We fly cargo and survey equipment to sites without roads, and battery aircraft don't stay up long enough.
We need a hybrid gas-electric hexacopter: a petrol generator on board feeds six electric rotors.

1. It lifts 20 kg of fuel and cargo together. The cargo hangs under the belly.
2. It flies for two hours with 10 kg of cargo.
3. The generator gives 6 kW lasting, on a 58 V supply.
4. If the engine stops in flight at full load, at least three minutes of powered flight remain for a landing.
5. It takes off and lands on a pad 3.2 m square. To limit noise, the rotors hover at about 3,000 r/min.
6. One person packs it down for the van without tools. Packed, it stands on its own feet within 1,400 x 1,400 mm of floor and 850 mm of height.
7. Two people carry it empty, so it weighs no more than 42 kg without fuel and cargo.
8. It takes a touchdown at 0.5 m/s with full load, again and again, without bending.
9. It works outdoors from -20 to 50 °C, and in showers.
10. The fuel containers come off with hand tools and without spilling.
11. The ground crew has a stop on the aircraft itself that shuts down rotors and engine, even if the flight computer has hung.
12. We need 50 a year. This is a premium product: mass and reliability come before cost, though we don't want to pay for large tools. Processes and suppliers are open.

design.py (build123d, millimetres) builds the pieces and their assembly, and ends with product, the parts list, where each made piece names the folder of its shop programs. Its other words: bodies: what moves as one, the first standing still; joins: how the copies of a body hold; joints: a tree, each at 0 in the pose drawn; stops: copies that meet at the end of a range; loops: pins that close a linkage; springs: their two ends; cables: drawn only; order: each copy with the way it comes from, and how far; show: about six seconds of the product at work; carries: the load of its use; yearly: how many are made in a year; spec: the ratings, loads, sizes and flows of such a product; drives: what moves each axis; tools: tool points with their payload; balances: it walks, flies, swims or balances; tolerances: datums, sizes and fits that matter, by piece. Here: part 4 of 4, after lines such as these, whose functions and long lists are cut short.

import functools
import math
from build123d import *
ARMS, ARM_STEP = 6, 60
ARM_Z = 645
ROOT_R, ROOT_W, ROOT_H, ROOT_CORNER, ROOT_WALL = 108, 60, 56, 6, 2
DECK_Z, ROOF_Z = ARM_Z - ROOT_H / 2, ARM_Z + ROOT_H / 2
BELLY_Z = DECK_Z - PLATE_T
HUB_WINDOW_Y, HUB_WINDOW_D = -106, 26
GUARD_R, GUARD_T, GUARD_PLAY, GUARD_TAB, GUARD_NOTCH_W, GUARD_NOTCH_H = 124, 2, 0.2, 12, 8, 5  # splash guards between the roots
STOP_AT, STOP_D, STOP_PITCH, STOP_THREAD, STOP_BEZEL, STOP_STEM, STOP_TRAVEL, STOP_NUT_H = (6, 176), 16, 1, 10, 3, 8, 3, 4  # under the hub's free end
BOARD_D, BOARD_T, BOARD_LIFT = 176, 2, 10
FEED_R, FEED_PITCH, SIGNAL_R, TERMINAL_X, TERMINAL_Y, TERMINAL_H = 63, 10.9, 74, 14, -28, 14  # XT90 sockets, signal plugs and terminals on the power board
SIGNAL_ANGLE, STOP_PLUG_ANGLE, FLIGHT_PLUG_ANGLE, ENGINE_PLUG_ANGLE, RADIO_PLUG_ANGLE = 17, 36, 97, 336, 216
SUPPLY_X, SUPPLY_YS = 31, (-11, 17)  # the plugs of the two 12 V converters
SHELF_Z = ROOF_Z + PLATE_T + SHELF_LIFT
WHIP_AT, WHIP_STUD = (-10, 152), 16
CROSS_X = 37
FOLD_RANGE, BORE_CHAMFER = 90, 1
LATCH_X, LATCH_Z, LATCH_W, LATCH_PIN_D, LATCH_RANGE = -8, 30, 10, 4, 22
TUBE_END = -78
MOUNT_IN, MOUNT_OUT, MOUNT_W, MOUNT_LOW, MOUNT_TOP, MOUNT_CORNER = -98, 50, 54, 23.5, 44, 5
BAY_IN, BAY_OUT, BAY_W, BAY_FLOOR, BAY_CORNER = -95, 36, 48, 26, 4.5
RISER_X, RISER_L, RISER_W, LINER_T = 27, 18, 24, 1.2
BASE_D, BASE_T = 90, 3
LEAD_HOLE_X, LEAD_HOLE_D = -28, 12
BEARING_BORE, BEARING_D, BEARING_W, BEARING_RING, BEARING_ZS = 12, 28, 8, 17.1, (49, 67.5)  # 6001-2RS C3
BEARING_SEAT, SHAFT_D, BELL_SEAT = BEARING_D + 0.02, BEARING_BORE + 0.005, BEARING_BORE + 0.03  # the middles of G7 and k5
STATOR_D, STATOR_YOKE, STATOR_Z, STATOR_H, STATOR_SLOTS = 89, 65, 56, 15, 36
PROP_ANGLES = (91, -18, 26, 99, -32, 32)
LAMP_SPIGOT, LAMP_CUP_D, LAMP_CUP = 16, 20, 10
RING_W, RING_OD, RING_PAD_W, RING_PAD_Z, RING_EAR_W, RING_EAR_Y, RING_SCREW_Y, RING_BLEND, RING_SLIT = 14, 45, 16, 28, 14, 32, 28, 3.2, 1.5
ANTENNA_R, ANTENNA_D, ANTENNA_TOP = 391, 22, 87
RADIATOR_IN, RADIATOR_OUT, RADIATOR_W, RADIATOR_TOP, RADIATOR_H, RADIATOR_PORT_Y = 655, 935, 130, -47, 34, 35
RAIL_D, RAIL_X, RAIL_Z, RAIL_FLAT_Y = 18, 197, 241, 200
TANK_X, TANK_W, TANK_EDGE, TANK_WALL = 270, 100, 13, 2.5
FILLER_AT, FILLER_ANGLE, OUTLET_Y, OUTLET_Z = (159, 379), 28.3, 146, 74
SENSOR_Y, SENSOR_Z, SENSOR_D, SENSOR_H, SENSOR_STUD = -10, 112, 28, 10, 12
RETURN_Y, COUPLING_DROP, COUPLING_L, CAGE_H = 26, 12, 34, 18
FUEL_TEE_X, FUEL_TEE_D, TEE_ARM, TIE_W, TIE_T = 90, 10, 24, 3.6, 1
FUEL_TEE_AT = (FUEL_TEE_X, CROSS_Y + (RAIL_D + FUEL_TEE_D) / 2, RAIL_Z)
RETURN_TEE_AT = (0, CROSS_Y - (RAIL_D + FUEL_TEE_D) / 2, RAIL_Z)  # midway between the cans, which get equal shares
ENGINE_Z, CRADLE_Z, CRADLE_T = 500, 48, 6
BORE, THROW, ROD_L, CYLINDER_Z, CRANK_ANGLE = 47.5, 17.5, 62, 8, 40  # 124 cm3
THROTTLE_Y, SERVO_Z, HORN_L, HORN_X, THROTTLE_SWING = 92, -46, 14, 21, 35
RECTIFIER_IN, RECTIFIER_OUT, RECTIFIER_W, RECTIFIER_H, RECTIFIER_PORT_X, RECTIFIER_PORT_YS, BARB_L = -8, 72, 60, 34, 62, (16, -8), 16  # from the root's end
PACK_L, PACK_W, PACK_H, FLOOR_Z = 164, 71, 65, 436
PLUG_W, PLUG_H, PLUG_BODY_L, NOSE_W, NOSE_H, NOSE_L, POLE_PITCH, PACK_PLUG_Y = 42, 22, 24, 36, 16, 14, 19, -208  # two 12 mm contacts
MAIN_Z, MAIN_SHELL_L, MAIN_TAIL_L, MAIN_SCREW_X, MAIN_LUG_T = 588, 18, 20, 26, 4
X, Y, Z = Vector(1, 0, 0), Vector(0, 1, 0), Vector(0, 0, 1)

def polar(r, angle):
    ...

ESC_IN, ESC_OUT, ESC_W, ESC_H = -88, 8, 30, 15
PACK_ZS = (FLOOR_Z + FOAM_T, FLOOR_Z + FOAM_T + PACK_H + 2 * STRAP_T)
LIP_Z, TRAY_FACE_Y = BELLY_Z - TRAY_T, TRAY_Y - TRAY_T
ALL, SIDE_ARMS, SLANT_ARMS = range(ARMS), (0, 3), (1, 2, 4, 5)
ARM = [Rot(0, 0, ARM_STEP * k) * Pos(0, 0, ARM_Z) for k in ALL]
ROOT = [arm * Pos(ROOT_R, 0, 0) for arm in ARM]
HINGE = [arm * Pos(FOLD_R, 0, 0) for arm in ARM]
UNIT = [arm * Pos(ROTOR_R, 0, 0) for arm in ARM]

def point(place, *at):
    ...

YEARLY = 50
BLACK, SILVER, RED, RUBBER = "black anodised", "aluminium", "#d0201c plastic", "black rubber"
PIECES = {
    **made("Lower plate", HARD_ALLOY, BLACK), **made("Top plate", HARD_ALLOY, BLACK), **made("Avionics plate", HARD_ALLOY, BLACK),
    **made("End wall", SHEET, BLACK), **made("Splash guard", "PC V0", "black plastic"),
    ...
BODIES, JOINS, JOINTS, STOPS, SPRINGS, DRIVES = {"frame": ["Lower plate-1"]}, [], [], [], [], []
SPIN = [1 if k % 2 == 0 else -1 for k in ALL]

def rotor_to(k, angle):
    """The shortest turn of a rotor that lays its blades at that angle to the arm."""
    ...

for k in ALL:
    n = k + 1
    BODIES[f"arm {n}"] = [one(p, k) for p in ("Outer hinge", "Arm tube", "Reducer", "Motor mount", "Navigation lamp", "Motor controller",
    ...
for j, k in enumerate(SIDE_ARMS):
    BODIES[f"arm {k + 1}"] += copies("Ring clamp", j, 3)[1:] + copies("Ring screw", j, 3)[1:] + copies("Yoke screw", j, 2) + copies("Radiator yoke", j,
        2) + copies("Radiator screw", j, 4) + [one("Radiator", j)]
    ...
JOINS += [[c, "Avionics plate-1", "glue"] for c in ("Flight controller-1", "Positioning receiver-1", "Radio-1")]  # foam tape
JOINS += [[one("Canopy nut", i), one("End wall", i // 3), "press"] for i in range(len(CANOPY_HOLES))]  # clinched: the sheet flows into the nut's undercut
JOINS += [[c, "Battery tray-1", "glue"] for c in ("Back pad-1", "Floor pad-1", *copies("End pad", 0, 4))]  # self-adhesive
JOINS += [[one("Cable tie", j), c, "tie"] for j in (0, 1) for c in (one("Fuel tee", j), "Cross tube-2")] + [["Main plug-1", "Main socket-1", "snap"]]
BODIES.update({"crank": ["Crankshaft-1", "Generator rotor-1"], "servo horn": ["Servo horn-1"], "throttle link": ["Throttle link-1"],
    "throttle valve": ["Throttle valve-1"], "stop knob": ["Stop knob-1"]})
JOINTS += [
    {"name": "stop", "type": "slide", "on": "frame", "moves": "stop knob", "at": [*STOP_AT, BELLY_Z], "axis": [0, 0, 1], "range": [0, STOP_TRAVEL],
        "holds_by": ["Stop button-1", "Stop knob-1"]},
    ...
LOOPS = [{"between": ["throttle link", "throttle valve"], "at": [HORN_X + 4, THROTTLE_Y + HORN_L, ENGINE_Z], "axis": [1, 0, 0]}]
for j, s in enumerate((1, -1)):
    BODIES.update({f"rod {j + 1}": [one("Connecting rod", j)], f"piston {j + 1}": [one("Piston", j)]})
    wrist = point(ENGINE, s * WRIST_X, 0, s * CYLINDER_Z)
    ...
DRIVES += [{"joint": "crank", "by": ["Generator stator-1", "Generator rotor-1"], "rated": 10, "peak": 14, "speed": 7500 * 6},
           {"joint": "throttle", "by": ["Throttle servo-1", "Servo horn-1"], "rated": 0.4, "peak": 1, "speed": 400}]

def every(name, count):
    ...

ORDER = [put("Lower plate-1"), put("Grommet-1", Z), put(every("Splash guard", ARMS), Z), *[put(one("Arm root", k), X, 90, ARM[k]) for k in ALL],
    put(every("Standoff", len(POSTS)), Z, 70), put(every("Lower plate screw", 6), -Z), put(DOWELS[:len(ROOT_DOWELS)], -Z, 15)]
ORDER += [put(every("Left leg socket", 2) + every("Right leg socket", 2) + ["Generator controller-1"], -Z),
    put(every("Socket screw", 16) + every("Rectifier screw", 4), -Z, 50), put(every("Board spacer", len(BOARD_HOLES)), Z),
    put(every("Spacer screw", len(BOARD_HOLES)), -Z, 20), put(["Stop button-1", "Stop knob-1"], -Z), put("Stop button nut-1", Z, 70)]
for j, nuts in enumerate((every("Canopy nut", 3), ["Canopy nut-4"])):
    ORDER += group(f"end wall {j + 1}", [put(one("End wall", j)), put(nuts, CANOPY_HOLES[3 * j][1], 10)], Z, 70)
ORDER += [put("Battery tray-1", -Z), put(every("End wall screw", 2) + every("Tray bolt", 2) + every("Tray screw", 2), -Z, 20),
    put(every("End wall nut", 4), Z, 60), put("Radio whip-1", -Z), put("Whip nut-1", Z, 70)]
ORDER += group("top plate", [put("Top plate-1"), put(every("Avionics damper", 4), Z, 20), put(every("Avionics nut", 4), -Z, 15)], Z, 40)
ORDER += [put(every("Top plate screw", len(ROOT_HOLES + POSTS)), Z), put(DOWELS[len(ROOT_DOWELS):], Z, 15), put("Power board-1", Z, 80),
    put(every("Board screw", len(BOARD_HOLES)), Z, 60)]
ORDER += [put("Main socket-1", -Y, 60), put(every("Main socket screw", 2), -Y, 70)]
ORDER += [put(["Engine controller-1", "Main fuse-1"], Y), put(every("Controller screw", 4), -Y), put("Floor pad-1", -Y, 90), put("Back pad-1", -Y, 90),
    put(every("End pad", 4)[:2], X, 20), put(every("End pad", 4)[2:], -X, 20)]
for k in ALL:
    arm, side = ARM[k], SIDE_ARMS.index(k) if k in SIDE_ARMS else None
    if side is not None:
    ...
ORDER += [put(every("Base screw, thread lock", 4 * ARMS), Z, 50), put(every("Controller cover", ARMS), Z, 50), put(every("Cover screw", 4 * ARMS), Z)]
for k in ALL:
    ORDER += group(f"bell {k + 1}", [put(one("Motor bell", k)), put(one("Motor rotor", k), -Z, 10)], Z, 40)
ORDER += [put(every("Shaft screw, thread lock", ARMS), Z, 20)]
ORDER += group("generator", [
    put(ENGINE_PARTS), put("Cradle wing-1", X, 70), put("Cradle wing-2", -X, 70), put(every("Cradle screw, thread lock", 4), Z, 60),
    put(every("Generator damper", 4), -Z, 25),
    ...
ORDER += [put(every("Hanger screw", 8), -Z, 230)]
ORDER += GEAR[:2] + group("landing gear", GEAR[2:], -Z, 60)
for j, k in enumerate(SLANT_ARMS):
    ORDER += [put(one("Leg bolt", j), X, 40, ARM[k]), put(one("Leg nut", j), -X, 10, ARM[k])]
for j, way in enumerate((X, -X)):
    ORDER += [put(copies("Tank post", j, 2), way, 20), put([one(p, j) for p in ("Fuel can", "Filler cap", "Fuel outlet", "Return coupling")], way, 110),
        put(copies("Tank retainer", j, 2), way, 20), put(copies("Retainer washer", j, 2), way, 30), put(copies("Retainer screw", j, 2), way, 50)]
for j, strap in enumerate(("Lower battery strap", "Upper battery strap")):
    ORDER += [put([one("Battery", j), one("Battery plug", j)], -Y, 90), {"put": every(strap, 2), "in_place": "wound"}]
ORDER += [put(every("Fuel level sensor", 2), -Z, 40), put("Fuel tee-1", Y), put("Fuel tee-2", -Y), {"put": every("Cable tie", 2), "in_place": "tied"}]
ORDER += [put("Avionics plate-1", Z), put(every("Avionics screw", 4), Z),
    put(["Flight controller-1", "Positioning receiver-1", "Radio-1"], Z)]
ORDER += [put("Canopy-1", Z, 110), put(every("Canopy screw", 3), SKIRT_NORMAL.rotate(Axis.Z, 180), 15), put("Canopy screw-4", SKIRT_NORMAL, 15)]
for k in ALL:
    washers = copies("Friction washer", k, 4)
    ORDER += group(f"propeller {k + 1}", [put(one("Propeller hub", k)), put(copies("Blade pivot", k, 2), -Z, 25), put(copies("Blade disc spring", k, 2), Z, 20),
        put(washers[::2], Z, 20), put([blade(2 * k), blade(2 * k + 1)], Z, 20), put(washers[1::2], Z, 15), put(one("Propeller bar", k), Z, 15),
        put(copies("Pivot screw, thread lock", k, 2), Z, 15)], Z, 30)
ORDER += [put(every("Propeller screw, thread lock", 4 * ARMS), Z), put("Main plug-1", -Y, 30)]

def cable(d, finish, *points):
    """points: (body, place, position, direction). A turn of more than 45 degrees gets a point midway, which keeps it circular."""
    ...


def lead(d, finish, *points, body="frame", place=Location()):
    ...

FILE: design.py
def board_plug(angle):
    return (*polar(SIGNAL_R, angle), BOARD_TOP)


RED_WIRE, GREY_WIRE, BLUE_HOSE, FUEL_HOSE = "#c01828 rubber", "grey rubber", "#1668b8 rubber", "#dcdccf plastic"
BOARD_TOP = DECK_Z + BOARD_LIFT + BOARD_T
CABLES = []
SLACK = [(72, -10, 18), (136, 10, -18), (200, -4, 14)]  # the leads snake in the root, and give 35 mm when the arm folds
for k in ALL:
    arm, feed_z = f"arm {k + 1}", BOARD_TOP - ARM_Z
    for d, finish, start, way, mouth, y in (
        (5, RED_WIRE, (FEED_R, -FEED_PITCH / 2, feed_z + 2.5), X, (8, -6, -12), -6), (5, RUBBER, (FEED_R, FEED_PITCH / 2, feed_z + 2.5), X, (8, 2, -12), 0),
        (3, GREY_WIRE, (*polar(SIGNAL_R, SIGNAL_ANGLE), feed_z), Z, (-8, 14, 10), 5.5)):
        CABLES.append(cable(d, finish, ("frame", ARM[k], start, way), ("frame", ROOT[k], mouth, X), *[("frame", ROOT[k], (x, y + dy, z), X) for x, dy, z in SLACK],
                            ("frame", HINGE[k], (-2 * CROSS_X, y, -9), X), ("frame", HINGE[k], (-CROSS_X, y, -10), X), (arm, HINGE[k], (CROSS_X, y, -10), X),
                            (arm, UNIT[k], (TUBE_END - 30, y, 0), X), (arm, UNIT[k], (9, y, -2), X), (arm, UNIT[k], (RISER_X + 1, y, 15), Z),
                            (arm, UNIT[k], (ESC_OUT, y, BAY_FLOOR + 9), -X)))
    for dx, y in [polar(2.4, turn) for turn in (0, 120, 240)]:
        CABLES.append(lead(4, RUBBER, ((LEAD_HOLE_X + dx, y, BAY_FLOOR + ESC_H - 4), Z), ((LEAD_HOLE_X + dx, y, MOUNT_TOP + BASE_T + 1), Z),
            ((-STATOR_YOKE / 2, 2 * y, STATOR_Z + 12), (-1, 0, 1.5)), body=arm, place=UNIT[k]))
    CABLES.append(lead(1.5, GREY_WIRE, ((ESC_OUT, 9, BAY_FLOOR + 9), X), ((RISER_X + 1, 8.8, 18), -Z), ((MOUNT_OUT - LAMP_SPIGOT + LAMP_CUP, 4, 0), X), body=arm,
        place=UNIT[k]))
POLES = [(PACK_L / 2 + PLUG_BODY_L, PACK_PLUG_Y + s * POLE_PITCH / 2, z + PACK_H / 2) for z in PACK_ZS for s in (-1, 1)]  # plus and minus of each pack
MAIN_TAIL, LUG = (TRAY_FACE_Y + MAIN_TAIL_L, MAIN_Z), (TERMINAL_Y, BOARD_TOP + TERMINAL_H + 5)
GROMMET, GUARD_NOTCH = Vector(0, HUB_WINDOW_Y, DECK_Z + 3), (GUARD_R + GUARD_T / 2, ROOF_Z - GUARD_PLAY - GUARD_NOTCH_H / 2)
RECTIFIER_PORTS = [(ROOT_R + RECTIFIER_PORT_X, y, BELLY_Z - RECTIFIER_H - BARB_L) for y in RECTIFIER_PORT_YS]
COUPLING_X = TANK_X - COUPLING_L

# Power
CABLES += [
    # from pack to pack, and from the packs to the fuse block
    lead(10, RED_WIRE, (POLES[0], X), ((145, -208, 506), (0, 0.3, 1)), (POLES[3], -X)),
    lead(10, RED_WIRE, (POLES[2], X), ((143, -226, 572), (0.1, -0.3, 1)), ((104, -241, 611), (-1, -0.2, 0.2)), ((-24, -230, 608), (-1, 0.1, 0)),
        ((-85, -166, 601), (0.4, 1, 0)), ((-46, -136, 568), (0.4, 0.2, -1))),
    lead(10, RUBBER, (POLES[1], X), ((144, -225, 432), (-0.4, -0.5, -1)), ((102, -232, 389), (-1, 0.3, -0.6)), ((63, -155, 412), (0.3, 0.5, 1)),
        ((77, -140, 481), (-0.1, 0, 1)), ((51, -143, 521), (-1, 0, 0.5))),
    # from the stator to the rectifier, and on to the fuse block
    lead(7, RUBBER, ((25, -43, 566), (0.4, -0.5, -1)), ((66, -52, 551), (1, 0.4, 0.6)), ((85, -35, 570), (0.5, 1, 0.9)), ((100, -2, 590), (0.7, 1, 0.4))),
    lead(7, RUBBER, ((15, -48, 566), (0.6, -0.5, -1)), ((51, -61, 549), (1, 0, 0.2)), ((82, -42, 574), (0.5, 1, 1)), ((100, -13, 595), (1, 1, 0.5))),
    lead(7, RUBBER, ((5, -50, 566), (0.5, -0.5, -1)), ((47, -72, 545), (1, -0.1, 0.2)), ((85, -52, 574), (0.6, 1, 0.8)), ((100, -24, 590), (0.7, 1, 0.4))),
    lead(8.5, RED_WIRE, ((140, -30, 596), -Y), ((116, -80, 586), (-1, -1, -0.5)), ((85, -108, 570), (-1, -0.8, -0.5)), ((51, -134, 557), (-1, -0.7, -0.1))),
    lead(8.5, RUBBER, ((152, -30, 588), -Y), ((120, -88, 574), (-1, -0.9, -0.5)), ((89, -113, 557), (-1, -0.8, -0.6)), ((51, -140, 542), (-1, -0.6, -0.1))),
    # through the main socket to the power board
    lead(10, RED_WIRE, ((36, -127, 523), (0, 1, 0.2)), ((24, -97, 556), (-0.4, 0, 1)), ((POLE_PITCH / 2, *MAIN_TAIL), -Y)),
    lead(10, RED_WIRE, ((-POLE_PITCH / 2, *MAIN_TAIL), Y), (GROMMET - X * 5.3, Z), ((-10, -71, 653), (-0.1, 1, -0.1)), ((-TERMINAL_X, *LUG), Y)),
    lead(10, RUBBER, ((2, -127, 530), (0, 0.9, 1)), ((3, -105, 585), (0.1, 0, 1)), (GROMMET + X * 5.3, Z), ((10, -71, 656), (0.1, 1, 0)),
        ((TERMINAL_X, *LUG), Y)),
]
# Coolant
for s, arm, inner in (
    (1, "arm 1", [(RECTIFIER_PORTS[1], -Z), ((198, -12, 517), (1, -0.2, -0.8)), ((300, -28, 466), (1, -0.1, -0.3))]),
    (-1, "arm 4", [((-170, -133, 531), -Z), ((-187, -101, 476), (-0.7, 1, -0.7)), ((-260, -36, 451), (-1, 0.5, -0.1))])):
    port, jacket_z = (s * (RADIATOR_IN + 9), ARM_Z + RADIATOR_TOP - RADIATOR_H - 10), ENGINE_Z + s * CYLINDER_Z - 44
    jacket = [((s * 104, 20, jacket_z), -Z), ((s * 141, 25, jacket_z - 51), (s, 0.1, -0.3)), ((s * 300, RADIATOR_PORT_Y, 466), (s, 0, 0.1))]
    for fixed, y, sag in ((jacket, RADIATOR_PORT_Y, (540, 464)), (inner, -RADIATOR_PORT_Y, (510, 444))):
        CABLES.append(cable(12, BLUE_HOSE, *[("frame", Location(), at, way) for at, way in fixed], (arm, Location(), (s * sag[0], y, sag[1]), (s, 0, 0.2)),
            (arm, Location(), (port[0], y, port[1]), (s, 0, 2))))
CABLES += [
    lead(12, BLUE_HOSE, ((104, -46, ENGINE_Z + CYLINDER_Z - 14), -Y), ((64, -100, 482), (-1, -0.3, -0.3)), ((-64, -100, 472), (-1, 0.4, 0.1)),
        ((-104, -46, ENGINE_Z - CYLINDER_Z - 14), Y)),
    lead(12, BLUE_HOSE, (RECTIFIER_PORTS[0], -Z), ((170, 16, 527), (0, -0.1, -1)), ((181, -26, 481), (0.2, -1, 0)), ((192, -68, 529), Z)),
    lead(12, BLUE_HOSE, ((192, -98, 529), -Z), ((159, -139, 439), (-1, -0.9, -1)), ((20, -199, 396), (-1, -0.1, 0)), ((-139, -205, 446), (-1, -0.4, 0.7)),
        ((-183, -224, 520), (-0.1, 0.2, 1)), ((-170, -156, 570), Y)),
]
# Fuel, all in 6/9 hose: the left can's hoses cross along a cross tube, and all keep away from the silencers.
CABLES += [
    lead(9, FUEL_HOSE, ((COUPLING_X, OUTLET_Y, OUTLET_Z - COUPLING_DROP), -X), ((176, 133, 133), (-0.1, -0.2, 1)), ((166, 112, 200), (-0.3, -0.4, 1)),
        (X * TEE_ARM + FUEL_TEE_AT, -X)),
    lead(9, FUEL_HOSE, ((-COUPLING_X, OUTLET_Y, OUTLET_Z - COUPLING_DROP), X), ((-181, 135, 130), (0.3, -0.3, 1)), ((-110, 100, 235), (1, 0.1, 0.6)),
        (-X * TEE_ARM + FUEL_TEE_AT, X)),
    lead(9, FUEL_HOSE, (Z * TEE_ARM + FUEL_TEE_AT, Z), ((138, 109, 368), (0.5, 0.2, 1)), ((160, 116, 493), Z)),
    lead(9, FUEL_HOSE, ((130, 116, 554), -X), ((45, 106, 582), (-1, -0.2, 0.1)), ((0, 79.5, 538.5), (0, -0.3, -1))),
    lead(9, FUEL_HOSE, ((6, 77, 531), (1, 0.5, 0.6)), ((50, 112, 548), (1, 0.5, -0.1)), ((105, 124, 536), (1, 0.3, -0.2)), ((185, 143, 500), (0.8, -0.2, -1)),
        ((175, 72, 365), (-0.8, -0.2, -1)), ((55, 66, 325), (-1, 0, -0.2)), (Z * TEE_ARM + RETURN_TEE_AT, -Z)),
    *[lead(9, FUEL_HOSE, (X * s * TEE_ARM + RETURN_TEE_AT, X * s), ((s * 135, 48, 215), (s, -0.2, -0.8)), ((s * 175, 32, 140), (s * 0.4, -0.1, -1)),
        ((s * COUPLING_X, RETURN_Y, SENSOR_Z - COUPLING_DROP), X * s)) for s in (1, -1)],
]
# The engine controller's harness
CABLES += [
    # ignition module and spark plugs
    lead(3, RUBBER, ((-40, -141, 455), -X), ((-149, -59, 441), (-0.5, 1, 0)), ((-175, 80, 478), (0, 1, 0.8)), ((-173, 116, 543), Z)),
    lead(6, RUBBER, ((148, -20, ENGINE_Z + CYLINDER_Z), -Y), ((129, -64, 474), (-0.8, -0.4, -1)), ((59, -66, 424), (-1, 0.1, -0.4)),
        ((-115, -49, 429), (-1, 0.5, 0.4)), ((-177, 50, 478), (0.1, 1, 0.4)), ((-153, 116, 543), Z)),
    lead(6, RUBBER, ((-148, -20, ENGINE_Z - CYLINDER_Z), -Y), ((-176, -59, 490), (-1, -0.1, -0.1)), ((-213, -7, 486), (0.1, 1, 0)),
        ((-193, 59, 488), (0.4, 1, 0.2)), ((-165, 116, 543), Z)),
    # coolant pump, fuel pump, injector, throttle servo, crank sensor and rectifier
    lead(3, RUBBER, ((-40, -141, 485), -X), ((-121, -118, 499), (-1, 0.5, 0.3)), ((-170, -90, 550), Z)),
    lead(3, RUBBER, ((40, -141, 453), X), ((158, -62, 463), (0.6, 1, 0.7)), ((170, 64, 529), (-0.4, 1, 0.4)), ((160, 102, 540), Y)),
    lead(2.5, RUBBER, ((-18, -124, 490), Y), ((-39, -43, 541), (-0.3, 1, 0.6)), ((-37, 45, 551), (0.4, 1, -0.3)), ((-6, 77, 531), (1, 0.4, -0.6))),
    lead(3, RUBBER, ((0, -141, 442), -Z), ((0, -53, 405), (0, 1, 0.3)), ((0, 28, 437), (0, 1, 0.4)), ((0, THROTTLE_Y - 30, ENGINE_Z + SERVO_Z), Y)),
    lead(3, RUBBER, ((18, -124, 456), Y), ((15, -80, 459), (-0.1, 1, 0.1)), ((12, -42, 462), Y)),
    lead(6, RUBBER, ((40, -138, 490), (1, 0.1, 0.1)), ((79, -119, 517), (0.8, 0.7, 1)), ((117, -90, 560), (1, 0.7, 0.8)), ((142, -72, 576), (1, 0.9, 0.6)),
        ((164, -30, 592), (0.1, 1, 0.1))),
    # level sensors, and the monitors of both packs
    *[lead(3, RUBBER, ((s * 40, -138, 447), X * s), ((s * 102, -114, 411), (s * 0.8, 0.6, -1)), ((s * 168, -41, 240), (s * 0.1, 0.3, -1)),
        ((s * 207, -14, 122), (s, 0.2, -0.8)), ((s * (TANK_X - SENSOR_D / 2), SENSOR_Y, SENSOR_Z - SENSOR_H / 2), X * s)) for s in (1, -1)],
    lead(2.5, RUBBER, ((96, PACK_PLUG_Y + PLUG_W / 2, POLES[0][2]), Y), ((90, -138, 467), (-0.9, 1, -0.3)), ((40, -130, 458), (-1, -0.1, 0))),
    lead(2.5, RUBBER, ((94, PACK_PLUG_Y, POLES[2][2] - PLUG_H / 2), -Z), ((94, PACK_PLUG_Y, POLES[0][2] + PLUG_H / 2), -Z)),
    # CAN and stop line to the power board
    lead(3, GREY_WIRE, ((-40, -141, 492), -X), ((-70, -113, 526), (0.3, 0.7, 1)), ((-13, -96, 583), (0.9, -0.1, 1)), (GROMMET + (0, 8, -8), Z),
        (GROMMET + (0, 8, 2), Z), ((23, -73, 654), (1, 0.9, 0.5)), ((56, -43, 656), (1, 1, -0.6)), (board_plug(ENGINE_PLUG_ANGLE), -Z)),
]
# Avionics
CABLES += [
    lead(2.5, GREY_WIRE, (board_plug(RADIO_PLUG_ANGLE), Z), ((-30, -62, 686), Z), ((-44, -33, 696), Y)),  # stop line from the radio
    lead(2, GREY_WIRE, ((*STOP_AT, BELLY_Z + 26), Z), ((-5, 147, 670), (-0.3, -1, 0.1)), ((-8, *GUARD_NOTCH), -Y), ((8, 88, 670), (0.9, -1, 0)),
        ((44, 57, 661), (1, -0.8, -0.7)), (board_plug(STOP_PLUG_ANGLE), -Z)),
    lead(5, GREY_WIRE, (board_plug(FLIGHT_PLUG_ANGLE), Z), ((-2, 63, 686), (0.1, -0.5, 1)), ((0, 47, 701), (0.1, -1, 0.4))),
    lead(3, RED_WIRE, ((SUPPLY_X, SUPPLY_YS[0], BOARD_TOP), Z), ((19, -40, 661), (-0.5, -1, 0.4)), ((8, -62, 686), Z), ((8, -47, 698), Y)),
    lead(3, RED_WIRE, ((SUPPLY_X, SUPPLY_YS[1], BOARD_TOP), Z), ((9, -21, 661), (-0.5, -1, -0.1)), ((-8, -62, 686), Z), ((-8, -47, 698), Y)),
    *[lead(2, finish, ((s * 12, 47, SHELF_Z + z), Y), ((s * 24, 58, SHELF_Z + z), X * s), ((s * 36, 30 + 3 * (s < 0), SHELF_Z + z), -Y)) for s in (-1, 1)
        for finish, z in ((RED_WIRE, 7), (RUBBER, 10), (GREY_WIRE, 13))],
    lead(2.5, RUBBER, ((*WHIP_AT, BELLY_Z + WHIP_STUD), Z), ((-11.5, *GUARD_NOTCH), -Y), ((-19, 89, 671), (-0.5, -1, 0.2)),
        ((-34, 66, 684), (-0.8, -1, 0.8)), ((-50, 33, 697), -Y)),
]
for s, inner in ((1, [((62, 0, SHELF_Z + 9), -X)]), (-1, [((-72, 39, 698), (0.9, 1, 0.3)), ((-3, 76, 706), (1, 0.1, -0.1)), ((54, 30, 696), -Y)])):
    CABLES.append(lead(3, RUBBER, ((s * (ANTENNA_R - ANTENNA_D / 2), 0, ARM_Z + RING_PAD_Z + 5), (-s, 0, -0.2)), ((s * 300, 0, ARM_Z + 27.5), (-s, 0, 0.06)),
        ((s * 200, 0, ROOF_Z + 4), (-s, 0, 0.1)), ((s * 130, 0, ROOF_Z + 8), (-s, 0, 0.1)), *inner))


def together(name, value, suffix=""):
    return {f"{name} {k + 1}{suffix}": value(k) if callable(value) else value for k in ALL}


BLADES_IN = 80
SHOW = [
    {"move": {"crank": 720, "throttle": -25}, "seconds": 0.8},
    {"move": {"crank": 2880, "throttle": 25, **together("rotor", lambda k: 1080 + rotor_to(k, 90))}, "seconds": 3, "steady": True},
    {"move": {"throttle": 0, **together("blade", lambda k: BLADES_IN * (1 if (PROP_ANGLES[k] - ARM_STEP * k + SPIN[k] * rotor_to(k,
        90)) % 360 == 90 else -1), "a"),
              **together("blade", lambda k: BLADES_IN * (-1 if (PROP_ANGLES[k] - ARM_STEP * k + SPIN[k] * rotor_to(k, 90)) % 360 == 90 else 1), "b"),
              **together("latch", LATCH_RANGE)}, "seconds": 0.8},
    {"move": together("fold", FOLD_RANGE), "seconds": 1.2},
    {"move": together("fold", 0), "seconds": 1.2},
    {"move": {**together("latch", 0), **together("blade", 0, "a"), **together("blade", 0, "b")}, "seconds": 0.8},
]

# The generator's 6 kW hover about 50 kg. The full 56 kg take about 7 kW, and the packs give the rest down to the landing reserve, for six to nine minutes.
# The rotors' top speed and peak torque last for seconds, and on the packs; spec names only the generator's watts
THRUST = 220  # newtons, one rotor flat out
# Bands about the sizes as drawn, which make them k5 and G7.
TOLERANCES = {"Rotor shaft": {"features": [{"at": [SHAFT_D / 2, 0, BEARING_ZS[1]], "size": "js5"}]},
    "Motor base": {"features": [{"at": [0, 0, BEARING_ZS[1]], "size": "JS7"}]},
    "together": [["Arm root", "Lower plate"], ["Arm root", "Top plate"]]}

product = {
    "name": "Hybrid gas-electric cargo hexacopter", "yearly": YEARLY, "pieces": PIECES, "bodies": BODIES, "joins": JOINS, "joints": JOINTS, "stops": STOPS,
    "loops": LOOPS, "springs": SPRINGS,
    "drives": DRIVES, "balances": True, "order": ORDER, "cables": CABLES, "show": SHOW,
    "tools": [{"on": "Cross tube-1", "at": [0, 0, RAIL_Z], "payload_kg": 20}],  # fuel and cargo together
    "carries": [{"on": every("Cross tube", 2), "newtons": 200}],
    "tolerances": TOLERANCES,
    "spec": {"grams": 36000, "size": [None, None, 740], "volts": 58, "watts": 6000, "rpm": 3000, "use": "outdoor", "celsius": [-20, 50],
             "flows": [{"of": "petrol", "bar": 0.1, "in": [s * TANK_X, OUTLET_Y, OUTLET_Z + CAGE_H], "out": [s * (COUPLING_X + 2), OUTLET_Y, OUTLET_Z - COUPLING_DROP],
                        "bore": 4} for s in (1, -1)],
             "loads": [{"on": "Motor mount-2", "newtons": THRUST, "way": [0, 0, 1], "at": point(UNIT[1], 0, 0, MOUNT_TOP)}]},
}
